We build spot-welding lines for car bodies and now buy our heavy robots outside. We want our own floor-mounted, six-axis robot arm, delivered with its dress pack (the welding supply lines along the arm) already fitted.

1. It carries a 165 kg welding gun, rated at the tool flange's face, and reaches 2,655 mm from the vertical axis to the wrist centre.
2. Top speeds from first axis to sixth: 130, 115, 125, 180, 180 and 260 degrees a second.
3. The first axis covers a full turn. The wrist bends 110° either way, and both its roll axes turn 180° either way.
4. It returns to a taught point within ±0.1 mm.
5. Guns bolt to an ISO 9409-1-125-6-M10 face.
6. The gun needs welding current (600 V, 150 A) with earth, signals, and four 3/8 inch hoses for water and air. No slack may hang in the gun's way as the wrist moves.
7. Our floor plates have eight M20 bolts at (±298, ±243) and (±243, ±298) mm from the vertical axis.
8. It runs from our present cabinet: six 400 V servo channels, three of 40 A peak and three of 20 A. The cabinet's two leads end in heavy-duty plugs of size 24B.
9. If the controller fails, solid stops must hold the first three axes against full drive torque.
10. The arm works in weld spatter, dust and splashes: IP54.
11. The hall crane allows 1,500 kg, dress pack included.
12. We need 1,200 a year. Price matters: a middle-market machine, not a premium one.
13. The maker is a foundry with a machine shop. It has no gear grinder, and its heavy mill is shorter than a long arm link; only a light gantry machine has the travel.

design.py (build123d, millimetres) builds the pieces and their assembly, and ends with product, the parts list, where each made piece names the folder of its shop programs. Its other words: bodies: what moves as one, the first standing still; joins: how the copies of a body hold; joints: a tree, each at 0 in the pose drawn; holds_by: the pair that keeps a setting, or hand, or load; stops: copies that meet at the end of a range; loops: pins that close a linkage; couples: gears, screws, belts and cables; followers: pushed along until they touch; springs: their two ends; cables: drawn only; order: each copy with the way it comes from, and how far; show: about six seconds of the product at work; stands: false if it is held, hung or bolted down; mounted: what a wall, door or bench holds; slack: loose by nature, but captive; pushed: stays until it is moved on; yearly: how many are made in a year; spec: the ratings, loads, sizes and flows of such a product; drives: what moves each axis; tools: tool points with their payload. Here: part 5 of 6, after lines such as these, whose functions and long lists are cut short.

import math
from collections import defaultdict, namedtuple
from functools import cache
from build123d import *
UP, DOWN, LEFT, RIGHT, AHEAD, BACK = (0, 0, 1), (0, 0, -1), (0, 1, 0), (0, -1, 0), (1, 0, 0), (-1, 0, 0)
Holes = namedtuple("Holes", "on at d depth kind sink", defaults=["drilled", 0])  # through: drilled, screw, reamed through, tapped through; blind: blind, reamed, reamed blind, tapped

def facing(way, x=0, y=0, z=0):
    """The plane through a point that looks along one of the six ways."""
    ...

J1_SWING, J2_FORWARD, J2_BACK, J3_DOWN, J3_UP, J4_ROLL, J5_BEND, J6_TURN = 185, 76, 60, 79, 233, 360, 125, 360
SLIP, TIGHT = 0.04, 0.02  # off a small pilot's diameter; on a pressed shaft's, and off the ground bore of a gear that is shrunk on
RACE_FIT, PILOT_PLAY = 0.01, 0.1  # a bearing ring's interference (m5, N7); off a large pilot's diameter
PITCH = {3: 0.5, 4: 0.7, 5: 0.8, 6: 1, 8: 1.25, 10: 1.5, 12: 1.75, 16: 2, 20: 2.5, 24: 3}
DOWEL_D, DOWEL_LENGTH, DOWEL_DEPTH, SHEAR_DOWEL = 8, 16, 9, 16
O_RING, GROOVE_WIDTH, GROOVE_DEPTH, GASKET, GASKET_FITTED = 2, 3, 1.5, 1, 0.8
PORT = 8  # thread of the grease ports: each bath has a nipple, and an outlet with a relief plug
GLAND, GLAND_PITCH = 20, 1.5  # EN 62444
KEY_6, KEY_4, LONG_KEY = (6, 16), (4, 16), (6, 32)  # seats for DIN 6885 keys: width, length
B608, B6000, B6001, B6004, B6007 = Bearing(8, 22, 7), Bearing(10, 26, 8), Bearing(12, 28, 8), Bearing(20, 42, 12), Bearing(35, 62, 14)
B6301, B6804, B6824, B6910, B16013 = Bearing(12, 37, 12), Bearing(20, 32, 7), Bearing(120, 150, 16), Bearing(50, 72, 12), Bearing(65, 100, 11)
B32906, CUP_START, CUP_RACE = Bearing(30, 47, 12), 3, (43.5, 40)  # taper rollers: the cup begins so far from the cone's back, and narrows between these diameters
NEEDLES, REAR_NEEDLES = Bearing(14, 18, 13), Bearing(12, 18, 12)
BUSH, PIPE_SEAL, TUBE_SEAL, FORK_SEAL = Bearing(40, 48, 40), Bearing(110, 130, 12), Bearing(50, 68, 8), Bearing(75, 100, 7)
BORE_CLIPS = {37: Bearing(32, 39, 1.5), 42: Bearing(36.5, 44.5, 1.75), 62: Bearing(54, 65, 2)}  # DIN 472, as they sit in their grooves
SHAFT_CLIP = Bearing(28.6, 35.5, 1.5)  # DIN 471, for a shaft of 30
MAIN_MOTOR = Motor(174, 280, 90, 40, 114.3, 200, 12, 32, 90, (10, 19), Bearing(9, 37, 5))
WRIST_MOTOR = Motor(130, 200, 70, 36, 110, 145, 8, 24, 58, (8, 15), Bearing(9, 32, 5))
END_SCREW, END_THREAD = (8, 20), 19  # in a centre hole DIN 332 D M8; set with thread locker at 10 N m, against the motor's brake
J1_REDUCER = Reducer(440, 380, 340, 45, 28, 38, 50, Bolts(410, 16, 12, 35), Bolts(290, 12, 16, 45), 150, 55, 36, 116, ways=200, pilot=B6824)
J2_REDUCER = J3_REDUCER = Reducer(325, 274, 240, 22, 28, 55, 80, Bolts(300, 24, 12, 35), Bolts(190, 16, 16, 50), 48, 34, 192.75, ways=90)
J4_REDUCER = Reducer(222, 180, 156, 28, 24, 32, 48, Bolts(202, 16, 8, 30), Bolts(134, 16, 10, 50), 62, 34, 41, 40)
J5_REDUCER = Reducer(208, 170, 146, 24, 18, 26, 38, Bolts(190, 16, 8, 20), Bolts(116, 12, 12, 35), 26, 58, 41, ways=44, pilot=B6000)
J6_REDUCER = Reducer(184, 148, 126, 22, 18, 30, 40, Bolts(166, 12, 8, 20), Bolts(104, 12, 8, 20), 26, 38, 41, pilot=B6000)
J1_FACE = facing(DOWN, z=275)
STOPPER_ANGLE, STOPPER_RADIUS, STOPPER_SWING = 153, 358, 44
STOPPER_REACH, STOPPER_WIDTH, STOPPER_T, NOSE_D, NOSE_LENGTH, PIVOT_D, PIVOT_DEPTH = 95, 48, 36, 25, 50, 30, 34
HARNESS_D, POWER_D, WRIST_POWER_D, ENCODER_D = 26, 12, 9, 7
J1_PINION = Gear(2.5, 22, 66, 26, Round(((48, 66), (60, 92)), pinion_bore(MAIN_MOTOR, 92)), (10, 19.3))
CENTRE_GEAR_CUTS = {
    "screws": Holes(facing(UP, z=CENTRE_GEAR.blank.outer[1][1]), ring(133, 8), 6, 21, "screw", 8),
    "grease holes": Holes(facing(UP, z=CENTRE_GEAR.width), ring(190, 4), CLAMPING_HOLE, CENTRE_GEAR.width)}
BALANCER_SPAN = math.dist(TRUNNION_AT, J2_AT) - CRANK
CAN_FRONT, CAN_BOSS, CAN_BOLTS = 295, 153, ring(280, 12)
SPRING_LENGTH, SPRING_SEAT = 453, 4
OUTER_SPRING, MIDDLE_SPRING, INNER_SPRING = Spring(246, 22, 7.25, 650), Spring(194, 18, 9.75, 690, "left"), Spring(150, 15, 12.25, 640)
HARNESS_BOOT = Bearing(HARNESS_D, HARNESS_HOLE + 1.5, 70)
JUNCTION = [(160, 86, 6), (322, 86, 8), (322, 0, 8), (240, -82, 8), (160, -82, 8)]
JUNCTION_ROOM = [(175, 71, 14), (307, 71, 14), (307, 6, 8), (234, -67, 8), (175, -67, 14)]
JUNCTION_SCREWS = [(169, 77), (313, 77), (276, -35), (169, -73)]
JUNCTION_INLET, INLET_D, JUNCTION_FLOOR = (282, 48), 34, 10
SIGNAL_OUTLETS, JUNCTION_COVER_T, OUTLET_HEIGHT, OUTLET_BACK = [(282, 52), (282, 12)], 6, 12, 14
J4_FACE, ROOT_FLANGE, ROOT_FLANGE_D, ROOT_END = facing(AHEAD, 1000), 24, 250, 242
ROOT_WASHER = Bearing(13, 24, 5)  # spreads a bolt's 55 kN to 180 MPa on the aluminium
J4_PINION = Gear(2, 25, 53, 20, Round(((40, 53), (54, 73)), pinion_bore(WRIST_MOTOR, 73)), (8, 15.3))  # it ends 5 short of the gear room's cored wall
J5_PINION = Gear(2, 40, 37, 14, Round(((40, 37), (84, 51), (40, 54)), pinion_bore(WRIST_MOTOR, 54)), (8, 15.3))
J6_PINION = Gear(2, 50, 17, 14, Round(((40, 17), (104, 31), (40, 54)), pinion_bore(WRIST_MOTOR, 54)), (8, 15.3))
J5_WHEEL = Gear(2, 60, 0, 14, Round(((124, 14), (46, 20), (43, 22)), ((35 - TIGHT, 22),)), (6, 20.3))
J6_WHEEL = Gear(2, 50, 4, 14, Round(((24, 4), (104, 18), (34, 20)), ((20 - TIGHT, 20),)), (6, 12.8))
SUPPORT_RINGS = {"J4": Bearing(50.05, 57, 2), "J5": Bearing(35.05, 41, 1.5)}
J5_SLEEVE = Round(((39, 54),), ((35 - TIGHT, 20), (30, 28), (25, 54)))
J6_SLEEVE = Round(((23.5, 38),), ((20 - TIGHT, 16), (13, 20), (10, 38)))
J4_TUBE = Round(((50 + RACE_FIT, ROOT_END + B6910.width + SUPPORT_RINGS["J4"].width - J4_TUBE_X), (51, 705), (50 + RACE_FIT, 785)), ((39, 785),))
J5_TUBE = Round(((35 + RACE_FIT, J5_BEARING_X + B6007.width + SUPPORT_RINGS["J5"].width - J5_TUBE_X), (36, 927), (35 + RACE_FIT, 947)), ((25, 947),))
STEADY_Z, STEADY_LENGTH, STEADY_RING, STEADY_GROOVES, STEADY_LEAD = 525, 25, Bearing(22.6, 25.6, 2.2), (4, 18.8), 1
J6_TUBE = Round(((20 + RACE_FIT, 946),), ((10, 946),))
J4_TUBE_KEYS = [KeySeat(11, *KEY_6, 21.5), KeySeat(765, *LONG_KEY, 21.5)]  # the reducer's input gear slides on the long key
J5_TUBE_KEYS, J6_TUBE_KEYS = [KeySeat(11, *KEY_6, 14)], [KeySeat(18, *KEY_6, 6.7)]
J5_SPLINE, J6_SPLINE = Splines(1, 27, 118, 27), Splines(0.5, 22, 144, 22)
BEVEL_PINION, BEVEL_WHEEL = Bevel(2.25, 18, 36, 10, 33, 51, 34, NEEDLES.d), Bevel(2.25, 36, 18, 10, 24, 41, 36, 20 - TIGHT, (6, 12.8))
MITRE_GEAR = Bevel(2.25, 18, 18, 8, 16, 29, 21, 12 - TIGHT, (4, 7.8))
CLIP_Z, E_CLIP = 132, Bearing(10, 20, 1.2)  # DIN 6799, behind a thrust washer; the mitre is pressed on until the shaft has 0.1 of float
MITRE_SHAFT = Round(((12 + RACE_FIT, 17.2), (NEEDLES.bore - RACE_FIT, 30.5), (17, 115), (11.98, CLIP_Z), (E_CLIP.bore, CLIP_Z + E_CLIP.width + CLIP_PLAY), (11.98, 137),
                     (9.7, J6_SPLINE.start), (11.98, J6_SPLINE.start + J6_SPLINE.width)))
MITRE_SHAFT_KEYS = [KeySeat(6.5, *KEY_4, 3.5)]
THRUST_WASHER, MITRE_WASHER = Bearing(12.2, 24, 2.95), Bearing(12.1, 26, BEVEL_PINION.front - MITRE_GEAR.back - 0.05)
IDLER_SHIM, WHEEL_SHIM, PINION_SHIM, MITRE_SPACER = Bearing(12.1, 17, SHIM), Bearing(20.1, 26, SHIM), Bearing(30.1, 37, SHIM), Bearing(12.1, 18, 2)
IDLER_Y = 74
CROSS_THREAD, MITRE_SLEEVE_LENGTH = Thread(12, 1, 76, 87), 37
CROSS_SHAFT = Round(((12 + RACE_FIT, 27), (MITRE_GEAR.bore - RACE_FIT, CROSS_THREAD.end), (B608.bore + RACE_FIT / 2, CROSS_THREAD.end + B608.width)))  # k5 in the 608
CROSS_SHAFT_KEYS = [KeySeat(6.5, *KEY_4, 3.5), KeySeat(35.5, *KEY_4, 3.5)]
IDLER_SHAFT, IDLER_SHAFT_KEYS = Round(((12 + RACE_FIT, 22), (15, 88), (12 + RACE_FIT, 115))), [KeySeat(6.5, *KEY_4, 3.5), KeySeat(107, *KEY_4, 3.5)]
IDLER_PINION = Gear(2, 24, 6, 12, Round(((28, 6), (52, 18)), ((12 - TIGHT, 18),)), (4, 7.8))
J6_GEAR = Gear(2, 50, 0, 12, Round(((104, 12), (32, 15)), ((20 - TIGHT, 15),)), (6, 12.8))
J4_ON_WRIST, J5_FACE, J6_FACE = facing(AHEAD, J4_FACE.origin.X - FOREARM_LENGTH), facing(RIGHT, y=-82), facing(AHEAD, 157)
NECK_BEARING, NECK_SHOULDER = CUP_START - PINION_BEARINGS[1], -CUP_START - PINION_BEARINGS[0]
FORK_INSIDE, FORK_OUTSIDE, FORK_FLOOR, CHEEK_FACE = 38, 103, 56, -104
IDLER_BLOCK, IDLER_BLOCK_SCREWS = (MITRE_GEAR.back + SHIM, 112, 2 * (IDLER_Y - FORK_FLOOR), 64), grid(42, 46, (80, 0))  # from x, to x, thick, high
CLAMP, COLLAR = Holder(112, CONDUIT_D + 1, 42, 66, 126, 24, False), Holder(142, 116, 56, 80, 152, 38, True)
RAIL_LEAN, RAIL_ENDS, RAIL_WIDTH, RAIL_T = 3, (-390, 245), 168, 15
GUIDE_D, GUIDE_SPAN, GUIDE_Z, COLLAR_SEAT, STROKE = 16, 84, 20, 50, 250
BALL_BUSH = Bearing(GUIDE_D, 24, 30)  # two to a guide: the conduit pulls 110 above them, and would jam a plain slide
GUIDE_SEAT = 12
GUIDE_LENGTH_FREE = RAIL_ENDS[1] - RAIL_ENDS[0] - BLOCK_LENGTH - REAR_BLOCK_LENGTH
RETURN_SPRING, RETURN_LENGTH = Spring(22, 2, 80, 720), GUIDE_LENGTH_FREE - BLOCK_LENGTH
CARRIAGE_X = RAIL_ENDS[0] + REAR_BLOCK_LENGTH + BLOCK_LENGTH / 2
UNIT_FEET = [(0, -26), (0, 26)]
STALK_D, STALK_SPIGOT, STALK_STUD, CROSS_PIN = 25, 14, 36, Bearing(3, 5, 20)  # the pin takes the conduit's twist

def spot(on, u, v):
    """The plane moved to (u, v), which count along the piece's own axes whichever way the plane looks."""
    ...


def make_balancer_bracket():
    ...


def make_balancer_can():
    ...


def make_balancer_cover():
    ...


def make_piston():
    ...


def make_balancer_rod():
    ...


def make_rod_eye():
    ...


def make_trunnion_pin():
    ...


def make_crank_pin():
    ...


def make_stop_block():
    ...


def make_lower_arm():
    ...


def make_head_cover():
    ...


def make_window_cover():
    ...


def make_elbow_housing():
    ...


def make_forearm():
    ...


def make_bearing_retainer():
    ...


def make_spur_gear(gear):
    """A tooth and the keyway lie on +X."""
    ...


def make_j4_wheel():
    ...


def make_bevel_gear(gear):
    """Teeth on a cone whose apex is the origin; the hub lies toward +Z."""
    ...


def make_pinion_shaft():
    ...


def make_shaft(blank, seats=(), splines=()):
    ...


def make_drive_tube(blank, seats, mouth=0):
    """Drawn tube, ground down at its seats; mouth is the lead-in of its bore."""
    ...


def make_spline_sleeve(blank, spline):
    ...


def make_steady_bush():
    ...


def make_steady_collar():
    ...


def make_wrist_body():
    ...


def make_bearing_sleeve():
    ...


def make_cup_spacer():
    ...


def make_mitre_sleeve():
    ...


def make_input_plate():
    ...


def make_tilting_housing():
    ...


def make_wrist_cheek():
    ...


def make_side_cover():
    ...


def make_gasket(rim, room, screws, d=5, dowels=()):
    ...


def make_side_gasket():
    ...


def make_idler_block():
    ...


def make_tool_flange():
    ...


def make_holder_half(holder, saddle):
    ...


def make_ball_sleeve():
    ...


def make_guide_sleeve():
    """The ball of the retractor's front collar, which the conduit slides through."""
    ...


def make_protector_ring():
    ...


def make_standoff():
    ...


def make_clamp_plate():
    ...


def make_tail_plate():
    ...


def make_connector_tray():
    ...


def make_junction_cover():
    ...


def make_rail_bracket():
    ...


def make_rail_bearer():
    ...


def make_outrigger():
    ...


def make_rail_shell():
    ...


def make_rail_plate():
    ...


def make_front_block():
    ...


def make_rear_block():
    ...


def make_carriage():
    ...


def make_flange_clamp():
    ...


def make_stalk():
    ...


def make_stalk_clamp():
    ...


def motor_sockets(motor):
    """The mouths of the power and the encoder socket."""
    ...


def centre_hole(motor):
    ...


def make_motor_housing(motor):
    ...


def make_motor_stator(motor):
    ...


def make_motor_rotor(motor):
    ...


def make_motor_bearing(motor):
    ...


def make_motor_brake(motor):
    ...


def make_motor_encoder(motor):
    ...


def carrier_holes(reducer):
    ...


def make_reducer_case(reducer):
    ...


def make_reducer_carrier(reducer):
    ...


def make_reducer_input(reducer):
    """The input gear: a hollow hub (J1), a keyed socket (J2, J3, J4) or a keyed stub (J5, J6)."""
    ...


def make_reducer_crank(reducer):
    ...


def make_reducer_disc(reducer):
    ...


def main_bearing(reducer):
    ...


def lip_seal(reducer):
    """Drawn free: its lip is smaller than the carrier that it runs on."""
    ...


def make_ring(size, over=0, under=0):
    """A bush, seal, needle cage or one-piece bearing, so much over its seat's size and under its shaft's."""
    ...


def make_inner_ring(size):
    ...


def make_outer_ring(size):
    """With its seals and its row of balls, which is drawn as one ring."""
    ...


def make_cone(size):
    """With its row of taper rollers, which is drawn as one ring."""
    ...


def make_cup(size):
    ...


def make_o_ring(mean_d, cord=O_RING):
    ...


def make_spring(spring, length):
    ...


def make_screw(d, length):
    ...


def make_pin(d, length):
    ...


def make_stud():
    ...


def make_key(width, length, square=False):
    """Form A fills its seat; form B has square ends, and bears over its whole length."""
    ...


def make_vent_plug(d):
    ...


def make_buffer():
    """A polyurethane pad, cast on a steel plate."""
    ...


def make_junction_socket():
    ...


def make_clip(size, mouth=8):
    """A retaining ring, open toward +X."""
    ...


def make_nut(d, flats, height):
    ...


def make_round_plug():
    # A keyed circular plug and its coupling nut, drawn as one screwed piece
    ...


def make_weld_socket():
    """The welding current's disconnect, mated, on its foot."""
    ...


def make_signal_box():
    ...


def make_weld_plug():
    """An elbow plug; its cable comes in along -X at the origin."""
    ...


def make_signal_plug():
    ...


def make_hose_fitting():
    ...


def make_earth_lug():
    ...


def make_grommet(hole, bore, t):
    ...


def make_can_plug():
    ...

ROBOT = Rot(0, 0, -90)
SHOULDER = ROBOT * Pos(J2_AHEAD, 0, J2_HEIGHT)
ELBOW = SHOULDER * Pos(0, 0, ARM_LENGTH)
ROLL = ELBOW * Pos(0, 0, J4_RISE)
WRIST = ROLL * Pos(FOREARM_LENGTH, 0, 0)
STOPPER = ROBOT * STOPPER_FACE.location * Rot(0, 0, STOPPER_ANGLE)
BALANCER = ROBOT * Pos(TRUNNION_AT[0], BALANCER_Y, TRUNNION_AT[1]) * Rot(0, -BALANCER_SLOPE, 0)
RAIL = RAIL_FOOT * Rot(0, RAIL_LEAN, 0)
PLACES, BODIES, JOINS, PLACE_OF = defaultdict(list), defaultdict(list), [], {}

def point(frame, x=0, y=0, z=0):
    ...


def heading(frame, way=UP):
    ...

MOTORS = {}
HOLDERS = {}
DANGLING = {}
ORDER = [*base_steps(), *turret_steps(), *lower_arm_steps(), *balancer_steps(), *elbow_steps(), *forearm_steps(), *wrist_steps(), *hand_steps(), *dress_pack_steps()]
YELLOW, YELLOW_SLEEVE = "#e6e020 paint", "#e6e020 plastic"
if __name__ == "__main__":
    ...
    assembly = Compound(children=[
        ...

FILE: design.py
        *[place * make_motor_encoder(MAIN_MOTOR) for place in PLACES["Main motor encoder"]],  # Main motor encoder
        *[place * make_motor_bearing(MAIN_MOTOR) for place in PLACES["Main motor bearing"]],  # Main motor bearing
        *[place * make_motor_rotor(MAIN_MOTOR) for place in PLACES["Main motor rotor"]],  # Main motor rotor
        PLACE_OF["J1 pinion-1"] * make_spur_gear(J1_PINION),  # J1 pinion-1
        PLACE_OF["Main pinion washer-1"] * make_ring(MAIN_MOTOR.washer),  # Main pinion washer-1
        *[place * make_round_plug() for place in PLACES["Motor plug"]],  # Motor plug
        PLACE_OF["J2 reducer case-1"] * make_reducer_case(J2_REDUCER),  # J2 reducer case-1
        *[place * make_ring(main_bearing(J2_REDUCER)) for place in PLACES["J2 reducer bearing"]],  # J2 reducer bearing
        PLACE_OF["J2 reducer seal-1"] * make_ring(lip_seal(J2_REDUCER)),  # J2 reducer seal-1
        PLACE_OF["J2 reducer O-ring-1"] * make_o_ring(J2_REDUCER.body - 1.6),  # J2 reducer O-ring-1
        PLACE_OF["J2 reducer carrier-1"] * make_reducer_carrier(J2_REDUCER),  # J2 reducer carrier-1
        *[place * make_reducer_disc(J2_REDUCER) for place in PLACES["J2 reducer disc"]],  # J2 reducer disc
        *[place * make_reducer_crank(J2_REDUCER) for place in PLACES["J2 reducer crank"]],  # J2 reducer crank
        PLACE_OF["J2 reducer input-1"] * make_reducer_input(J2_REDUCER),  # J2 reducer input-1
        PLACE_OF["Lower arm-1"] * make_lower_arm(),  # Lower arm-1
        *[place * make_o_ring(154 + O_RING) for place in PLACES["O-ring 154"]],  # O-ring 154
        *[place * make_ring(HARNESS_BOOT) for place in PLACES["Harness boot"]],  # Harness boot
        *[place * make_window_cover() for place in PLACES["Window cover"]],  # Window cover
        *[place * make_stop_block() for place in PLACES["Stop block"]],  # Stop block
        *[place * make_buffer() for place in PLACES["Buffer"]],  # Buffer
        PLACE_OF["Balancer cover-1"] * make_balancer_cover(),  # Balancer cover-1
        PLACE_OF["Rod eye-1"] * make_rod_eye(),  # Rod eye-1
        PLACE_OF["Balancer bracket-1"] * make_balancer_bracket(),  # Balancer bracket-1
        *[place * make_ring(BUSH, 0.05) for place in PLACES["Bush"]],  # Bush
        PLACE_OF["Piston-1"] * make_piston(),  # Piston-1
        PLACE_OF["Balancer rod-1"] * make_balancer_rod(),  # Balancer rod-1
        PLACE_OF["Inner spring-1"] * make_spring(INNER_SPRING, SPRING_LENGTH),  # Inner spring-1
        PLACE_OF["Middle spring-1"] * make_spring(MIDDLE_SPRING, SPRING_LENGTH),  # Middle spring-1
        PLACE_OF["Outer spring-1"] * make_spring(OUTER_SPRING, SPRING_LENGTH),  # Outer spring-1
        PLACE_OF["Balancer can-1"] * make_balancer_can(),  # Balancer can-1
        PLACE_OF["Can plug-1"] * make_can_plug(),  # Can plug-1
        *[place * make_vent_plug(10) for place in PLACES["Breather"]],  # Breather
        PLACE_OF["Rod stud-1"] * make_stud(),  # Rod stud-1
        *[place * make_trunnion_pin() for place in PLACES["Trunnion pin"]],  # Trunnion pin
        *[place * make_pin(SHEAR_DOWEL, 2 * SHEAR_DOWEL) for place in PLACES["Shear dowel"]],  # Shear dowel
        PLACE_OF["Crank pin-1"] * make_crank_pin(),  # Crank pin-1
        PLACE_OF["Elbow housing-1"] * make_elbow_housing(),  # Elbow housing-1
        PLACE_OF["J3 reducer case-1"] * make_reducer_case(J3_REDUCER),  # J3 reducer case-1
        *[place * make_ring(main_bearing(J3_REDUCER)) for place in PLACES["J3 reducer bearing"]],  # J3 reducer bearing
        PLACE_OF["J3 reducer seal-1"] * make_ring(lip_seal(J3_REDUCER)),  # J3 reducer seal-1
        PLACE_OF["J3 reducer O-ring-1"] * make_o_ring(J3_REDUCER.body - 1.6),  # J3 reducer O-ring-1
        PLACE_OF["J3 reducer carrier-1"] * make_reducer_carrier(J3_REDUCER),  # J3 reducer carrier-1
        *[place * make_reducer_disc(J3_REDUCER) for place in PLACES["J3 reducer disc"]],  # J3 reducer disc
        *[place * make_reducer_crank(J3_REDUCER) for place in PLACES["J3 reducer crank"]],  # J3 reducer crank
        PLACE_OF["J3 reducer input-1"] * make_reducer_input(J3_REDUCER),  # J3 reducer input-1
        PLACE_OF["Head cover-1"] * make_head_cover(),  # Head cover-1
        PLACE_OF["Harness grommet-1"] * make_grommet(INLET_D, HARNESS_D, JUNCTION_FLOOR),  # Harness grommet-1
        PLACE_OF["Junction gasket-1"] * make_gasket(JUNCTION, JUNCTION_ROOM, JUNCTION_SCREWS),  # Junction gasket-1
        PLACE_OF["Junction cover-1"] * make_junction_cover(),  # Junction cover-1
        *[place * make_junction_socket() for place in PLACES["Junction socket"]],  # Junction socket
        *[place * make_round_plug() for place in PLACES["Signal plug"]],  # Signal plug
        PLACE_OF["Forearm-1"] * make_forearm(),  # Forearm-1
        PLACE_OF["Tube seal-1"] * make_ring(TUBE_SEAL, 0.4, 1.5),  # Tube seal-1
        *[place * make_ring(ROOT_WASHER) for place in PLACES["Root washer"]],  # Root washer
        PLACE_OF["J4 tube-1"] * make_drive_tube(J4_TUBE, J4_TUBE_KEYS),  # J4 tube-1
        PLACE_OF["J5 tube-1"] * make_drive_tube(J5_TUBE, J5_TUBE_KEYS, STEADY_LEAD),  # J5 tube-1
        PLACE_OF["J5 sleeve-1"] * make_spline_sleeve(J5_SLEEVE, J5_SPLINE),  # J5 sleeve-1
        PLACE_OF["J6 tube-1"] * make_drive_tube(J6_TUBE, J6_TUBE_KEYS),  # J6 tube-1
        PLACE_OF["J6 sleeve-1"] * make_spline_sleeve(J6_SLEEVE, J6_SPLINE),  # J6 sleeve-1
        PLACE_OF["J4 wheel-1"] * make_j4_wheel(),  # J4 wheel-1
        PLACE_OF["J5 wheel-1"] * make_spur_gear(J5_WHEEL),  # J5 wheel-1
        PLACE_OF["J6 wheel-1"] * make_spur_gear(J6_WHEEL),  # J6 wheel-1
        PLACE_OF["O-ring 180-1"] * make_o_ring(180 + O_RING),  # O-ring 180-1
        PLACE_OF["Bearing 6910 inner-1"] * make_inner_ring(B6910),  # Bearing 6910 inner-1
        PLACE_OF["Bearing 6910 outer-1"] * make_outer_ring(B6910),  # Bearing 6910 outer-1
        *[place * make_key(*KEY_6) for place in PLACES["Key 6"]],  # Key 6
        PLACE_OF["Long key-1"] * make_key(*LONG_KEY),  # Long key-1
        PLACE_OF["Bearing 6007 inner-1"] * make_inner_ring(B6007),  # Bearing 6007 inner-1
        PLACE_OF["Bearing 6007 outer-1"] * make_outer_ring(B6007),  # Bearing 6007 outer-1
        PLACE_OF["Bearing retainer-1"] * make_bearing_retainer(),  # Bearing retainer-1
        PLACE_OF["J4 support ring-1"] * make_ring(SUPPORT_RINGS["J4"]),  # J4 support ring-1
        PLACE_OF["J5 support ring-1"] * make_ring(SUPPORT_RINGS["J5"]),  # J5 support ring-1
        PLACE_OF["Circlip 62-1"] * make_clip(BORE_CLIPS[62]),  # Circlip 62-1
        PLACE_OF["Steady bush-1"] * make_steady_bush(),  # Steady bush-1
        *[place * make_o_ring((STEADY_RING.d + STEADY_RING.bore) / 2, (STEADY_RING.d - STEADY_RING.bore) / 2) for place in PLACES["Steady ring"]],  # Steady ring
        *[place * make_steady_collar() for place in PLACES["Steady collar"]],  # Steady collar
        PLACE_OF["Bearing 6804 inner-1"] * make_inner_ring(B6804),  # Bearing 6804 inner-1
        PLACE_OF["Bearing 6804 outer-1"] * make_outer_ring(B6804),  # Bearing 6804 outer-1
        *[place * make_motor_housing(WRIST_MOTOR) for place in PLACES["Wrist motor housing"]],  # Wrist motor housing
        *[place * make_motor_stator(WRIST_MOTOR) for place in PLACES["Wrist motor stator"]],  # Wrist motor stator
        *[place * make_motor_brake(WRIST_MOTOR) for place in PLACES["Wrist motor brake"]],  # Wrist motor brake
        *[place * make_motor_encoder(WRIST_MOTOR) for place in PLACES["Wrist motor encoder"]],  # Wrist motor encoder
        *[place * make_motor_bearing(WRIST_MOTOR) for place in PLACES["Wrist motor bearing"]],  # Wrist motor bearing
        *[place * make_motor_rotor(WRIST_MOTOR) for place in PLACES["Wrist motor rotor"]],  # Wrist motor rotor
        PLACE_OF["J4 pinion-1"] * make_spur_gear(J4_PINION),  # J4 pinion-1
        PLACE_OF["J5 pinion-1"] * make_spur_gear(J5_PINION),  # J5 pinion-1
        PLACE_OF["J6 pinion-1"] * make_spur_gear(J6_PINION),  # J6 pinion-1
        *[place * make_ring(WRIST_MOTOR.washer) for place in PLACES["Wrist pinion washer"]],  # Wrist pinion washer
        *[place * make_screw(*END_SCREW) for place in PLACES["Pinion screw, thread lock"]],  # Pinion screw, thread lock
        PLACE_OF["J4 reducer case-1"] * make_reducer_case(J4_REDUCER),  # J4 reducer case-1
        *[place * make_ring(main_bearing(J4_REDUCER)) for place in PLACES["J4 reducer bearing"]],  # J4 reducer bearing
        PLACE_OF["J4 reducer seal-1"] * make_ring(lip_seal(J4_REDUCER)),  # J4 reducer seal-1
        PLACE_OF["J4 reducer O-ring-1"] * make_o_ring(J4_REDUCER.body - 1.6),  # J4 reducer O-ring-1
        PLACE_OF["J4 reducer carrier-1"] * make_reducer_carrier(J4_REDUCER),  # J4 reducer carrier-1
        *[place * make_reducer_disc(J4_REDUCER) for place in PLACES["J4 reducer disc"]],  # J4 reducer disc
        *[place * make_reducer_crank(J4_REDUCER) for place in PLACES["J4 reducer crank"]],  # J4 reducer crank
        PLACE_OF["J4 reducer input-1"] * make_reducer_input(J4_REDUCER),  # J4 reducer input-1
        PLACE_OF["Wrist body-1"] * make_wrist_body(),  # Wrist body-1
        PLACE_OF["Cross shaft-1"] * make_shaft(CROSS_SHAFT, CROSS_SHAFT_KEYS),  # Cross shaft-1
        PLACE_OF["Pinion shaft-1"] * make_pinion_shaft(),  # Pinion shaft-1
        PLACE_OF["Mitre shaft-1"] * make_shaft(MITRE_SHAFT, MITRE_SHAFT_KEYS, [J6_SPLINE]),  # Mitre shaft-1
        PLACE_OF["O-ring 110-1"] * make_o_ring(110 + O_RING),  # O-ring 110-1
        *[place * make_inner_ring(B6001) for place in PLACES["Bearing 6001 inner"]],  # Bearing 6001 inner
        *[place * make_outer_ring(B6001) for place in PLACES["Bearing 6001 outer"]],  # Bearing 6001 outer
        *[place * make_key(*KEY_4, square=True) for place in PLACES["Key 4"]],  # Key 4
        *[place * make_bevel_gear(MITRE_GEAR) for place in PLACES["Mitre gear"]],  # Mitre gear
        *[place * make_cone(B32906) for place in PLACES["Bearing 32906 inner"]],  # Bearing 32906 inner
        *[place * make_cup(B32906) for place in PLACES["Bearing 32906 outer"]],  # Bearing 32906 outer
        PLACE_OF["Cup spacer-1"] * make_cup_spacer(),  # Cup spacer-1
        PLACE_OF["Circlip 30-1"] * make_clip(SHAFT_CLIP),  # Circlip 30-1
        PLACE_OF["Bearing 6301 inner-1"] * make_inner_ring(B6301),  # Bearing 6301 inner-1
        PLACE_OF["Bearing 6301 outer-1"] * make_outer_ring(B6301),  # Bearing 6301 outer-1
        PLACE_OF["Bearing 608 inner-1"] * make_inner_ring(B608),  # Bearing 608 inner-1
        PLACE_OF["Bearing 608 outer-1"] * make_outer_ring(B608),  # Bearing 608 outer-1
        PLACE_OF["Mitre sleeve-1"] * make_mitre_sleeve(),  # Mitre sleeve-1
        PLACE_OF["Mitre nut-1"] * make_nut(CROSS_THREAD.d, 18, 6),  # Mitre nut-1
        PLACE_OF["Needle cage-1"] * make_ring(NEEDLES, -RACE_FIT),  # Needle cage-1
        PLACE_OF["Mitre washer-1"] * make_ring(MITRE_WASHER),  # Mitre washer-1
        PLACE_OF["Needle bearing-1"] * make_ring(REAR_NEEDLES),  # Needle bearing-1
        *[place * make_ring(THRUST_WASHER) for place in PLACES["Thrust washer"]],  # Thrust washer
        PLACE_OF["E-clip-1"] * make_clip(E_CLIP, 8.5),  # E-clip-1
        PLACE_OF["Circlip 37-1"] * make_clip(BORE_CLIPS[37]),  # Circlip 37-1
        *[place * make_ring(MITRE_SPACER) for place in PLACES["Mitre spacer"]],  # Mitre spacer
        *[place * make_ring(IDLER_SHIM) for place in PLACES["Idler shim"]],  # Idler shim
        *[place * make_ring(PINION_SHIM) for place in PLACES["Pinion shim"]],  # Pinion shim
        PLACE_OF["Wheel shim-1"] * make_ring(WHEEL_SHIM),  # Wheel shim-1
        PLACE_OF["Bearing sleeve-1"] * make_bearing_sleeve(),  # Bearing sleeve-1
        PLACE_OF["J5 reducer case-1"] * make_reducer_case(J5_REDUCER),  # J5 reducer case-1
        *[place * make_ring(main_bearing(J5_REDUCER)) for place in PLACES["J5 reducer bearing"]],  # J5 reducer bearing
        PLACE_OF["J5 reducer seal-1"] * make_ring(lip_seal(J5_REDUCER)),  # J5 reducer seal-1
        PLACE_OF["J5 reducer O-ring-1"] * make_o_ring(J5_REDUCER.body - 1.6),  # J5 reducer O-ring-1
        PLACE_OF["J5 reducer carrier-1"] * make_reducer_carrier(J5_REDUCER),  # J5 reducer carrier-1
        *[place * make_reducer_disc(J5_REDUCER) for place in PLACES["J5 reducer disc"]],  # J5 reducer disc
        *[place * make_reducer_crank(J5_REDUCER) for place in PLACES["J5 reducer crank"]],  # J5 reducer crank
        PLACE_OF["J5 reducer input-1"] * make_reducer_input(J5_REDUCER),  # J5 reducer input-1
        PLACE_OF["J5 reducer pilot bearing-1"] * make_ring(J5_REDUCER.pilot),  # J5 reducer pilot bearing-1
        PLACE_OF["Bevel wheel-1"] * make_bevel_gear(BEVEL_WHEEL),  # Bevel wheel-1
        PLACE_OF["Input plate-1"] * make_input_plate(),  # Input plate-1
        PLACE_OF["Bearing 6004 inner-1"] * make_inner_ring(B6004),  # Bearing 6004 inner-1
        PLACE_OF["Bearing 6004 outer-1"] * make_outer_ring(B6004),  # Bearing 6004 outer-1
        PLACE_OF["Circlip 42-1"] * make_clip(BORE_CLIPS[42]),  # Circlip 42-1
        PLACE_OF["Tilting housing-1"] * make_tilting_housing(),  # Tilting housing-1
        PLACE_OF["Wrist cheek-1"] * make_wrist_cheek(),  # Wrist cheek-1
        PLACE_OF["Idler block-1"] * make_idler_block(),  # Idler block-1
        PLACE_OF["Idler shaft-1"] * make_shaft(IDLER_SHAFT, IDLER_SHAFT_KEYS),  # Idler shaft-1
        PLACE_OF["Tool flange-1"] * make_tool_flange(),  # Tool flange-1
        PLACE_OF["Bearing 16013 inner-1"] * make_inner_ring(B16013),  # Bearing 16013 inner-1
        PLACE_OF["Bearing 16013 outer-1"] * make_outer_ring(B16013),  # Bearing 16013 outer-1
        PLACE_OF["Fork seal-1"] * make_ring(FORK_SEAL, 0.4, 1.5),  # Fork seal-1
        PLACE_OF["O-ring 88-1"] * make_o_ring(88 + O_RING),  # O-ring 88-1
        PLACE_OF["Idler pinion-1"] * make_spur_gear(IDLER_PINION),  # Idler pinion-1
        PLACE_OF["Side gasket-1"] * make_side_gasket(),  # Side gasket-1
        PLACE_OF["Side cover-1"] * make_side_cover(),  # Side cover-1
        PLACE_OF["J6 reducer case-1"] * make_reducer_case(J6_REDUCER),  # J6 reducer case-1

        *[place * make_ring(main_bearing(J6_REDUCER)) for place in PLACES["J6 reducer bearing"]],  # J6 reducer bearing
        PLACE_OF["J6 reducer seal-1"] * make_ring(lip_seal(J6_REDUCER)),  # J6 reducer seal-1
        PLACE_OF["J6 reducer O-ring-1"] * make_o_ring(J6_REDUCER.body - 1.6),  # J6 reducer O-ring-1
        PLACE_OF["J6 reducer carrier-1"] * make_reducer_carrier(J6_REDUCER),  # J6 reducer carrier-1
        *[place * make_reducer_disc(J6_REDUCER) for place in PLACES["J6 reducer disc"]],  # J6 reducer disc
        *[place * make_reducer_crank(J6_REDUCER) for place in PLACES["J6 reducer crank"]],  # J6 reducer crank
        PLACE_OF["J6 reducer input-1"] * make_reducer_input(J6_REDUCER),  # J6 reducer input-1
        PLACE_OF["J6 reducer pilot bearing-1"] * make_ring(J6_REDUCER.pilot),  # J6 reducer pilot bearing-1
        PLACE_OF["J6 gear-1"] * make_spur_gear(J6_GEAR),  # J6 gear-1
        PLACE_OF["Bearing 6000 inner-1"] * make_inner_ring(B6000),  # Bearing 6000 inner-1
        PLACE_OF["Bearing 6000 outer-1"] * make_outer_ring(B6000),  # Bearing 6000 outer-1
        *[place * make_standoff() for place in PLACES["Stand-off"]],  # Stand-off
        *[place * make_clamp_plate() for place in PLACES["Clamp plate"]],  # Clamp plate
        *[place * make_holder_half(CLAMP, False) for place in PLACES["Clamp cap"]],  # Clamp cap
        *[place * make_holder_half(CLAMP, True) for place in PLACES["Clamp saddle"]],  # Clamp saddle
        PLACE_OF["Tail plate-1"] * make_tail_plate(),  # Tail plate-1
        *[place * make_ball_sleeve() for place in PLACES["Ball sleeve"]],  # Ball sleeve
        *[place * make_holder_half(COLLAR, False) for place in PLACES["Collar cap"]],  # Collar cap
        *[place * make_holder_half(COLLAR, True) for place in PLACES["Collar saddle"]],  # Collar saddle
        PLACE_OF["Rail plate-1"] * make_rail_plate(),  # Rail plate-1
        PLACE_OF["Rail bracket-1"] * make_rail_bracket(),  # Rail bracket-1
        PLACE_OF["Rail bearer-1"] * make_rail_bearer(),  # Rail bearer-1
        PLACE_OF["Connector tray-1"] * make_connector_tray(),  # Connector tray-1
        PLACE_OF["Rear block-1"] * make_rear_block(),  # Rear block-1
        *[place * make_pin(GUIDE_D, GUIDE_LENGTH_FREE + 2 * GUIDE_SEAT - 0.2) for place in PLACES["Guide rod"]],  # Guide rod
        PLACE_OF["Carriage-1"] * make_carriage(),  # Carriage-1
        *[place * make_ring(BALL_BUSH, TIGHT + RACE_FIT, -SLIP) for place in PLACES["Ball bush"]],  # Ball bush
        PLACE_OF["Stop pin-1"] * make_pin(DOWEL_D, DOWEL_LENGTH),  # Stop pin-1
        *[place * make_spring(RETURN_SPRING, RETURN_LENGTH) for place in PLACES["Return spring"]],  # Return spring
        PLACE_OF["Front block-1"] * make_front_block(),  # Front block-1
        PLACE_OF["Guide sleeve-1"] * make_guide_sleeve(),  # Guide sleeve-1
        *[place * make_rail_shell() for place in PLACES["Rail shell"]],  # Rail shell
        PLACE_OF["Outrigger-1"] * make_outrigger(),  # Outrigger-1
        PLACE_OF["Weld socket-1"] * make_weld_socket(),  # Weld socket-1
        PLACE_OF["Signal box-1"] * make_signal_box(),  # Signal box-1
        PLACE_OF["Flange clamp-1"] * make_flange_clamp(),  # Flange clamp-1
        PLACE_OF["Stalk-1"] * make_stalk(),  # Stalk-1
        PLACE_OF["Cross pin-1"] * make_ring(CROSS_PIN, 4 * TIGHT),  # Cross pin-1
        PLACE_OF["Stalk clamp-1"] * make_stalk_clamp(),  # Stalk clamp-1
        *[place * make_protector_ring() for place in PLACES["Protector ring"]],  # Protector ring
        *[place * make_hose_fitting() for place in PLACES["Hose fitting"]],  # Hose fitting
        PLACE_OF["Earth lug-1"] * make_earth_lug(),  # Earth lug-1
        PLACE_OF["Weld plug-1"] * make_weld_plug(),  # Weld plug-1
        PLACE_OF["Tool plug-1"] * make_signal_plug(),  # Tool plug-1
        *[place * make_screw(3, 6) for place in PLACES["Screw M3x6"]],  # Screw M3x6
        PLACE_OF["Screw M4x5-1"] * make_screw(4, 5),  # Screw M4x5-1
        *[place * make_screw(4, 8) for place in PLACES["Screw M4x8"]],  # Screw M4x8
        *[place * make_screw(4, 10) for place in PLACES["Screw M4x10"]],  # Screw M4x10
        *[place * make_screw(5, 10) for place in PLACES["Screw M5x10"]],  # Screw M5x10
        *[place * make_screw(5, 12) for place in PLACES["Screw M5x12"]],  # Screw M5x12
        *[place * make_screw(6, 10) for place in PLACES["Screw M6x10"]],  # Screw M6x10
        *[place * make_screw(6, 12) for place in PLACES["Screw M6x12"]],  # Screw M6x12
        *[place * make_screw(6, 16) for place in PLACES["Screw M6x16"]],  # Screw M6x16
        *[place * make_screw(6, 20) for place in PLACES["Screw M6x20"]],  # Screw M6x20
        *[place * make_screw(6, 25) for place in PLACES["Screw M6x25"]],  # Screw M6x25
        *[place * make_screw(6, 40) for place in PLACES["Screw M6x40"]],  # Screw M6x40
        *[place * make_screw(6, 50) for place in PLACES["Screw M6x50"]],  # Screw M6x50
        *[place * make_screw(6, 90) for place in PLACES["Screw M6x90"]],  # Screw M6x90
        *[place * make_screw(8, 20) for place in PLACES["Screw M8x20"]],  # Screw M8x20
        *[place * make_screw(8, 25) for place in PLACES["Screw M8x25"]],  # Screw M8x25
        *[place * make_screw(8, 30) for place in PLACES["Screw M8x30"]],  # Screw M8x30
        *[place * make_screw(8, 40) for place in PLACES["Screw M8x40"]],  # Screw M8x40
        PLACE_OF["Screw M8x45-1"] * make_screw(8, 45),  # Screw M8x45-1
        *[place * make_screw(8, 50) for place in PLACES["Screw M8x50"]],  # Screw M8x50
        *[place * make_screw(10, 35) for place in PLACES["Screw M10x35"]],  # Screw M10x35
        *[place * make_screw(10, 50) for place in PLACES["Screw M10x50"]],  # Screw M10x50
        *[place * make_screw(10, 55) for place in PLACES["Screw M10x55"]],  # Screw M10x55
        *[place * make_screw(10, 130) for place in PLACES["Screw M10x130"]],  # Screw M10x130
        *[place * make_screw(12, 20) for place in PLACES["Screw M12x20"]],  # Screw M12x20
        *[place * make_screw(12, 30) for place in PLACES["Screw M12x30"]],  # Screw M12x30
        *[place * make_screw(12, 35) for place in PLACES["Screw M12x35"]],  # Screw M12x35
        *[place * make_screw(12, 40) for place in PLACES["Screw M12x40"]],  # Screw M12x40
        *[place * make_screw(12, 45) for place in PLACES["Screw M12x45"]],  # Screw M12x45
        *[place * make_screw(16, 45) for place in PLACES["Screw M16x45"]],  # Screw M16x45
        *[place * make_screw(16, 50) for place in PLACES["Screw M16x50"]],  # Screw M16x50
        PLACE_OF["Screw M20x40-1"] * make_screw(20, 40),  # Screw M20x40-1
    ])


# ================================================================ product
IRON, CAST_ALUMINIUM, ALUMINIUM, SHEET, PLATE = "ductile iron", "aluminium A356", "aluminium 6061-T6", "steel DC01", "mild steel S235"
GEAR_STEEL, SHAFT_STEEL = "case-hardening steel 16MnCr5", "alloy steel 42CrMo4"
DARK, GREY, LIGHT = "#38383a paint", "#8a8a8e paint", "#d2d2d8 paint"
PAINTED_SCREWS = "M5x12 M6x12 M8x20 M8x25 M8x30 M10x35 M10x50 M12x30 M12x35 M12x40 M12x45 M16x45 M16x50".split()  # their heads are painted with the arm


def made(material, finish, *names):
    return {name: {"folder": name.lower().replace(" ", "_").replace("-", ""), "material": material, "finish": finish} for name in names}


def thread(male, d, start, end, pitch=None):
    return {"male": male, "d": d, "pitch": pitch or PITCH[d], "from": list(start), "to": list(end)}


def tapped(holes):
    return [thread(False, holes.d, spot(holes.on, *uv).origin, spot(holes.on, *uv).offset(-holes.depth).origin) for uv in holes.at]


def stem(d, length, pitch=None):
    return [thread(True, d, (0, 0, 0), (0, 0, -length), pitch)]


def bought(name, finish, material, grams, threads=None):
    return {"bought": name, "finish": finish, "material": material, "grams": grams, **({"threads": threads} if threads else {})}


def motor_pieces(size, motor, name, grams):
    power, signal = ([thread(False, GLAND, mouth.origin, mouth.offset(-9).origin, GLAND_PITCH)] for mouth in motor_sockets(motor))
    parts = (("housing", YELLOW, "aluminium", power), ("stator", "copper", "steel", None), ("rotor", "steel", "steel", tapped(centre_hole(motor))),
             ("bearing", "chrome", "steel", None), ("brake", "blackened steel", "steel", None), ("encoder", YELLOW, "aluminium", signal))
    return {f"{size} motor {part}": bought(name, finish, material, mass, threads) for (part, finish, material, threads), mass in zip(parts, grams)}


def reducer_pieces(axis, reducer, size, grams):
    name = f"cycloidal reducer {size}, {reducer.ratio}:1, with main bearings and seals" + (", and its input gear finished to drawing on a pilot bearing" if reducer.pilot else "")
    hub = tapped(Holes(facing(DOWN, z=-reducer.stub), CENTRE_GEAR_CUTS["screws"].at, 6, 15)) if axis == "J1" else None
    parts = (("case", YELLOW, "steel", None), ("bearing", "chrome", "steel", None), ("seal", "black rubber", "rubber NBR", None),
             ("O-ring", "black rubber", "rubber NBR", None), ("carrier", YELLOW if axis == "J6" else "steel", "steel", tapped(carrier_holes(reducer))),
             ("disc", "blackened steel", "steel", None), ("crank", "chrome", "steel", None), ("input", "steel", "steel", hub), ("pilot bearing", "chrome", "steel", None))
    return {f"{axis} reducer {part}": bought(name, finish, material, mass, threads) for (part, finish, material, threads), mass in zip(parts, grams)}


PIECES = {
    **made(IRON, YELLOW, "Base", "Turret", "Lower arm", "Elbow housing", "Wrist body", "Tilting housing", "Wrist cheek", "Balancer can", "Balancer cover", "Balancer bracket"),
    **made(CAST_ALUMINIUM, YELLOW, "Forearm"),
    **made(CAST_ALUMINIUM, LIGHT, "Collar saddle", "Collar cap", "Clamp saddle", "Clamp cap"),
    **made(GEAR_STEEL, "steel", "Centre gear", "J1 pinion", "J4 pinion", "J5 pinion", "J6 pinion", "J4 wheel", "J5 wheel", "J6 wheel", "Idler pinion", "J6 gear"),
    **made(GEAR_STEEL, "steel", "Bevel wheel", "Mitre gear", "Mitre shaft", "Pinion shaft"),
    **made(SHAFT_STEEL, "steel", "Cross shaft", "Idler shaft", "Balancer rod"),
    **made(SHAFT_STEEL, "blackened steel", "Trunnion pin", "Crank pin", "Stopper pivot"),
    **made("steel C45", "steel", "J4 tube", "J5 tube", "J6 tube", "J5 sleeve", "J6 sleeve", "Steady collar", "Cable pipe", "Piston", "Bearing sleeve", "Cup spacer", "Mitre sleeve", "Input plate"),
    **made(PLATE, "steel", "Bearing retainer"),
    **made("sintered bronze", "bronze", "Steady bush"),
    **made("steel C45", YELLOW, "Rod eye", "Stop block", "Swing stopper", "Tool flange"),
    **made(SHEET, YELLOW, "Connector panel", "Head cover", "Window cover"),
    **made(PLATE, YELLOW, "Junction cover"),
    **made(SHEET, DARK, "Media box", "Media lid"),
    **made(PLATE, DARK, "Outrigger"),
    **made(PLATE, "zinc steel", "Clamp plate", "Tail plate", "Connector tray"),
    **made(ALUMINIUM, YELLOW, "Side cover"),
    **made(ALUMINIUM, "aluminium", "Idler block", "Rail plate", "Stand-off", "Flange clamp", "Stalk clamp"),
    **made(SHAFT_STEEL, "zinc steel", "Stalk"),
    **made(ALUMINIUM, GREY, "Rail bracket"),
    **made("acetal (POM)", "black plastic", "Guide sleeve"),
    **made(ALUMINIUM, DARK, "Rail bearer", "Front block", "Rear block", "Carriage"),
    **made("aluminium 5052-H32", GREY, "Rail shell"),
    **made("spring steel", "blackened steel", "Inner spring", "Middle spring", "Outer spring", "Return spring"),
    **made("rubber NBR", "black rubber", "Ball sleeve", "Protector ring", "Side gasket", "Junction gasket", "Panel gasket"),
    **made("FR4", "green plastic", "Battery board"),
    **motor_pieces("Main", MAIN_MOTOR, "AC servo motor 400 V 16 A 5.5 kW 30 N m, with brake and absolute encoder", (6600, 12000, 6400, 290, 3200, 300)),
    **motor_pieces("Wrist", WRIST_MOTOR, "AC servo motor 400 V 6.5 A 2.5 kW 12 N m, with brake and absolute encoder", (3600, 3650, 3100, 250, 1350, 170)),
    **reducer_pieces("J1", J1_REDUCER, "RV-400C, hollow", (19600, 1100, 110, 5, 32900, 6070, 920, 4900, 530)),
    **reducer_pieces("J2", J2_REDUCER, "RV-500N", (15000, 900, 70, 3, 28700, 3700, 1130, 800)),
    **reducer_pieces("J3", J3_REDUCER, "RV-500N", (15000, 900, 70, 3, 28700, 3700, 1130, 800)),
    **reducer_pieces("J4", J4_REDUCER, "RV-125N, hollow", (4280, 360, 30, 2, 6050, 920, 140, 520)),
    **reducer_pieces("J5", J5_REDUCER, "RV-100N", (3040, 290, 23, 2, 4830, 670, 205, 280, 19)),
    **reducer_pieces("J6", J6_REDUCER, "RV-60N", (2440, 255, 18, 2, 3450, 520, 140, 240, 19)),
    **{name: {"bought": name.replace("Screw", "ISO4762"), "finish": YELLOW if name.split()[1] in PAINTED_SCREWS else "zinc steel"} for name in PLACES if name.startswith("Screw")},
    **{f"Bearing {size} {part}": {"bought": f"BEARING {size}"} for size in ("608", "6000", "6001", "6004", "6804") for part in ("inner", "outer")},
    **{f"Bearing {size} {part}": bought(f"sealed ball bearing {size}-2RS C3", "chrome", "steel", mass)
       for size, *grams in (("6007", 50, 104), ("6301", 18, 42), ("6910", 44, 88)) for part, mass in zip(("inner", "outer"), grams)},
    **{f"Bearing {size} {part}": bought(kind.format(size), "chrome", "steel", mass)
       for size, kind, *grams in (("6824", "ball bearing {}", 200, 330), ("16013", "ball bearing {} C3", 110, 190), ("32906", "taper roller bearing {}", 48, 26))
       for part, mass in zip(("inner", "outer"), grams)},
    "Dowel": {"bought": f"ISO2338 {DOWEL_D}x{DOWEL_LENGTH}"},
    "Stop pin": {"bought": f"ISO2338 {DOWEL_D}x{DOWEL_LENGTH}"},
    "Stopper nose": {"bought": f"ISO2338 {NOSE_D}x{NOSE_LENGTH}"},
    "E-clip": {"bought": f"DIN6799 {E_CLIP.bore}"},
    **{f"Circlip {d}": {**bought(f"{kind} {d} x {clip.width}", "blackened steel", "spring steel", round(0.005 * (clip.d ** 2 - clip.bore ** 2) * clip.width)), "flexible": True}
       for kind, clips in (("circlip DIN 472", BORE_CLIPS), ("circlip DIN 471", {30: SHAFT_CLIP})) for d, clip in clips.items()},
    "Mitre nut": {"bought": f"ISO4035 M{CROSS_THREAD.d}x{CROSS_THREAD.pitch}"},
    "Nut": {"bought": "ISO4032 M6"},
    "Root washer": bought("hardened washer 13 x 24 x 5, 300 HV", YELLOW, "steel", 12),
    "Main pinion washer": bought("hardened washer 9 x 37 x 5, 300 HV", "steel", "steel", 40),
    "Wrist pinion washer": bought("hardened washer 9 x 32 x 5, 300 HV", "steel", "steel", 29),
    "Pinion screw, thread lock": {"bought": "ISO4762 M{}x{}".format(*END_SCREW), "finish": "zinc steel"},
    "Idler shim": bought("shim washer 12 x 17 x 1, in steps of 0.05", "steel", "steel", 1),
    "Wheel shim": bought("shim washer 20 x 26 x 1, in steps of 0.05", "steel", "steel", 2),
    "Pinion shim": bought("shim washer 30 x 37 x 1, in steps of 0.02", "steel", "steel", 3),
    "Mitre spacer": bought("ground spacer ring 12 x 18 x 2, in steps of 0.05", "steel", "steel", 2),
    "J4 support ring": bought("hardened and ground support ring 50 x 57 x 2, sharp-edged", "steel", "steel", 9),
    "J5 support ring": bought("hardened and ground support ring 35 x 41 x 1.5, sharp-edged", "steel", "steel", 4),
    "Shear dowel": {"bought": f"ISO2338 {SHEAR_DOWEL}x{2 * SHEAR_DOWEL}"},
    "Cross pin": bought("coiled spring pin ISO 8748 5 x 20", "blackened steel", "spring steel", 2),
    "Clinch nut": {"bought": "CLINCH M4"},
    **{name: {"bought": f"ORING {name.split()[1]}x{O_RING}", "material": "rubber NBR"} for name in PLACES if name.startswith("O-ring")},
    "Steady ring": {"bought": f"ORING {STEADY_RING.bore}x1.5", "material": "rubber FKM"},
    "Ball bush": bought("linear ball bearing KH1630, 16 x 24 x 30", "chrome", "steel", 28),
    "Harness boot": bought("split rubber cable sleeve 26 x 39.5 x 70", YELLOW_SLEEVE, "rubber EPDM", 55),
    "Harness grommet": bought("split rubber grommet for a 26 cable in a 34 hole", "black rubber", "rubber EPDM", 10),
    "Entry seal": bought("split cable entry grommet for a 72 hole, five cables, IP54", "black rubber", "rubber EPDM", 95),
    "Bell mouth": bought("edge-protecting grommet for a 100 bore", "black rubber", "TPU", 35),
    "Rim seal": bought("self-adhesive sealing strip 3 x 2.4, cut to length", "black rubber", "rubber EPDM", 5),
    "Lead cleat": bought("split cable clamp, rubber-lined, for 2 x 12 and 2 x 7", "black plastic", "PA6", 90),
    "Harness cleat": bought("split cable clamp, rubber-lined, for 26", YELLOW_SLEEVE, "PA6", 135),
    "Media cleat": bought("split cable clamp, rubber-lined, for a bundle of 50", "black plastic", "PA6", 100),
    "Feed cleat": bought("split cable clamp with a raised foot, rubber-lined, for a bundle of 50", "black plastic", "PA6", 150),
    "Bonding tag": bought("earth ring terminal 16 mm2 M6", "brass", "copper", 5),
    "Earth tag": bought("earth ring terminal 6 mm2 M4", "brass", "copper", 2),
    "Rod stud": {"bought": "ROD M20x60"},
    "Board stand-off": {"bought": "STANDOFF M3x8"},
    "Key 6": bought("parallel key DIN 6885 A 6 x 6 x 16", "steel", "steel", 4),
    "Long key": bought("parallel key DIN 6885 A 6 x 6 x 32", "steel", "steel", 9),
    "Key 4": bought("parallel key DIN 6885 B 4 x 4 x 12", "steel", "steel", 1),
    "Needle cage": bought("needle roller and cage assembly K 14 x 18 x 13", "chrome", "steel", 7),
    "Needle bearing": bought("needle roller bearing HK1212, 12 x 18 x 12", "chrome", "steel", 9),
    "Thrust washer": bought("bronze thrust washer 12 x 24 x 3", "brass", "phosphor bronze", 9),
    "Mitre washer": bought("needle thrust bearing AXK 1226 with two washers AS 1226, 12 x 26 x 4", "chrome", "steel", 9),
    "Bush": bought("self-lubricating graphite-bronze bush ISO 4379 40 x 48 x 40", "brass", "phosphor bronze", 195),
    "Pipe seal": bought("radial shaft seal DIN 3760 110 x 130 x 12", "black rubber", "rubber NBR", 75),
    "Can plug": bought("sealing cap 80 x 12", "black rubber", "rubber NBR", 45),
    "Guide rod": bought("hardened and ground shaft 16 h6, cut to length", "chrome", "hardened shaft steel", 920),
    "Grease nipple": bought("grease nipple DIN 71412 A M8", "zinc steel", "steel", 5, stem(PORT, 6)),
    "Relief plug": bought("grease relief plug M8, opens at 0.3 bar", "zinc steel", "steel", 7, stem(PORT, 6)),
    "Breather": bought("sintered breather plug M10", "brass", "brass", 11, stem(10, 6)),
    "Tube seal": bought("radial shaft seal DIN 3760 50 x 68 x 8", "black rubber", "rubber NBR", 22),
    "Fork seal": bought("radial shaft seal DIN 3760 AS 75 x 100 x 7, with dust lip", "black rubber", "rubber NBR", 42),
    "Buffer": bought("stop buffer 72 x 31 x 25, polyurethane 95 Shore A on a steel plate", "black rubber", "TPU", 120),
    "Grommet": bought("rubber grommet for a 76 hole in 3 sheet", "black rubber", "rubber EPDM", 12),
    "Junction socket": bought("keyed circular panel socket M20 with a clip-in insert, 630 V 40 A or 24 poles", "aluminium", "zinc", 35,
                              [*stem(GLAND, 6, GLAND_PITCH), thread(False, GLAND, (0, 0, OUTLET_HEIGHT), (0, 0, OUTLET_HEIGHT - 9), GLAND_PITCH)]),
    "Motor plug": bought("keyed circular plug, 630 V 40 A", "blackened steel", "zinc", 60, stem(GLAND, 6, GLAND_PITCH)),
    "Signal plug": bought("keyed circular plug, 24 poles", "aluminium", "zinc", 60, stem(GLAND, 6, GLAND_PITCH)),
    "Panel socket": bought("heavy-duty panel socket 24B for six modules of 4 x 40 A 830 V or 12 x 10 A 250 V", "aluminium", "aluminium", 380),
    "Weld inlet": bought("heavy-duty panel socket 24B, two poles and earth, 1000 V 200 A", "aluminium", "aluminium", 620),
    "Bus socket": bought("heavy-duty panel socket 6B, 24 poles", "aluminium", "aluminium", 170),
    "Hose coupling": bought("panel multi-coupling for four hoses G3/8, water and air", "aluminium", "aluminium", 560),
    "Battery case": bought("panel battery case 6 V, with four alkaline cells", "black plastic", "ABS", 340),
    "Weld socket": bought("welding primary connector 690 V 150 A, mated pair on a foot", "#2c2c2e plastic", "PA6", 900, tapped(Holes(facing(DOWN), UNIT_FEET, 6, 15))),
    "Signal box": bought("signal junction box with terminals", LIGHT, "aluminium", 600, tapped(Holes(facing(DOWN), UNIT_FEET, 6, 15))),
    "Weld plug": bought("welding primary elbow plug 690 V 150 A", "black plastic", "PA6", 520),
    "Tool plug": bought("heavy-duty plug 6B with side-entry hood", "#c4c6dc paint", "aluminium", 240),
    "Hose fitting": bought("elbow hose plug G3/8 with swivel nut", "brass", "brass", 70),
    "Earth lug": bought("tubular cable lug 25 mm2 M8", "aluminium", "copper", 12)}
PIECES["Cross shaft"]["threads"] = [thread(True, CROSS_THREAD.d, (0, 0, CROSS_THREAD.end), (0, 0, CROSS_THREAD.start), CROSS_THREAD.pitch)]


def hinge(name, on, moves, frame, way, span=None):
    return {"name": name, "type": "hinge", "on": on, "moves": moves, "at": point(frame), "axis": heading(frame, way), **({"range": span} if span else {})}


def spinner(body, on, frame, way):
    return hinge(body, on, body, frame, way)


def geared(follows, drive, ratio, follower, driver, **more):
    return {"follows": follows, "drive": drive, "ratio": ratio, "between": [follower, driver], **more}


def reduced(follows, axis, ratio):
    return geared(follows, axis, ratio, f"{axis} reducer input-1", f"{axis} reducer carrier-1", unit=True)


def drive(axis, rated, peak, speed, **more):
    return {"joint": axis, "by": MOTORS[axis]["by"], "rated": rated, "peak": peak, "speed": speed, "brake": True, **more}


J5_SPUR, J6_SPUR = -J5_WHEEL.teeth / J5_PINION.teeth, -J6_WHEEL.teeth / J6_PINION.teeth

product = {
    "name": "Six-axis heavy robot with dress pack",
    "yearly": 1200,
    "pieces": PIECES,
    "bodies": dict(BODIES),
    "joins": JOINS,
    "joints": [
        hinge("J1", "base", "turret", ROBOT * Pos(J1_FACE.origin), UP, [-J1_SWING, J1_SWING]),
        hinge("J2", "turret", "lower arm", SHOULDER, LEFT, [-J2_BACK, J2_FORWARD]),
        # The controller also limits J3 by where J2 stands, and J4 to J6 by the dress pack; each range is the bare axis's
        hinge("J3", "lower arm", "forearm", ELBOW, RIGHT, [-J3_DOWN, J3_UP]),
        hinge("J4", "forearm", "wrist", ROLL * Pos(J4_FACE.origin), AHEAD, [-J4_ROLL, J4_ROLL]),
        hinge("J5", "wrist", "hand", WRIST, LEFT, [-J5_BEND, J5_BEND]),
        hinge("J6", "hand", "flange", WRIST * Pos(J6_FACE.origin), AHEAD, [-J6_TURN, J6_TURN]),
        hinge("swing stopper", "base", "swing stopper", STOPPER, UP, [-STOPPER_SWING, STOPPER_SWING]),
        hinge("balancer swing", "turret", "can", BALANCER, LEFT, [-21, 21]),
        {"name": "balancer stroke", "type": "slide", "on": "can", "moves": "rod", "at": point(BALANCER, CAN_FRONT), "axis": heading(BALANCER, AHEAD), "range": [0, 215]},
        {"name": "retractor", "type": "slide", "on": "forearm", "moves": "carriage", "at": point(RAIL, CARRIAGE_X, 0, RAIL_T + GUIDE_Z), "axis": heading(RAIL, AHEAD), "range": [0, STROKE]},
        {"name": "guide sleeve", "type": "ball", "on": "forearm", "moves": "guide sleeve", "at": point(HOLDERS["front collar"]), "axis": heading(RAIL, AHEAD),
         "range": [-8, 8], "holds_by": "load"},  # it follows the conduit, which meets the collar's rim there
        spinner("centre gear", "turret", ROBOT * Pos(J1_FACE.origin), UP),
        spinner("J1 rotor", "turret", MOTORS["J1"]["place"], DOWN),
        spinner("J2 rotor", "turret", MOTORS["J2"]["place"], UP),
        spinner("J3 rotor", "forearm", MOTORS["J3"]["place"], UP),
        spinner("J4 tube", "forearm", ROLL * Pos(ROOT_END, 0, 0), AHEAD),
        spinner("J4 rotor", "forearm", MOTORS["J4"]["place"], UP),
        spinner("bevel wheel", "wrist", WRIST * Pos(J5_FACE.origin), LEFT),
        spinner("J5 tube", "wrist", WRIST * Pos(NECK_BEARING, 0, 0), AHEAD),
        spinner("J6 gear", "hand", WRIST * Pos(J6_FACE.origin), AHEAD),
        spinner("idler", "hand", WRIST * Pos(IDLER_BLOCK[0], IDLER_Y, 0), AHEAD),
        spinner("cross shaft", "hand", WRIST * Pos(0, FORK_INSIDE, 0), LEFT),
        # The wrist is a differential: a shaft behind it also turns with each axis that its drive passes.
        # Each such share is one hinge, and a rolling bearing of that shaft rides between two of them
        spinner("J5 motor bearing", "forearm", MOTORS["J5"]["place"], UP),
        spinner("J5 rotor", "J5 motor bearing", MOTORS["J5"]["place"], UP),
        spinner("needle bearing", "wrist", PLACE_OF["Needle cage-1"], DOWN),
        spinner("J6 tube", "needle bearing", PLACE_OF["Needle cage-1"], DOWN),
        spinner("J6 front bearing", "forearm", MOTORS["J6"]["place"], UP),
        spinner("J6 rear bearing", "J6 front bearing", MOTORS["J6"]["place"], UP),
        spinner("J6 rotor", "J6 rear bearing", MOTORS["J6"]["place"], UP),
        *({**spinner(body, *how), "slack": True} for body, how in DANGLING.items())],
    "loops": [{"between": ["rod", "lower arm"], "at": point(BALANCER, BALANCER_SPAN), "axis": heading(ROBOT, LEFT)}],
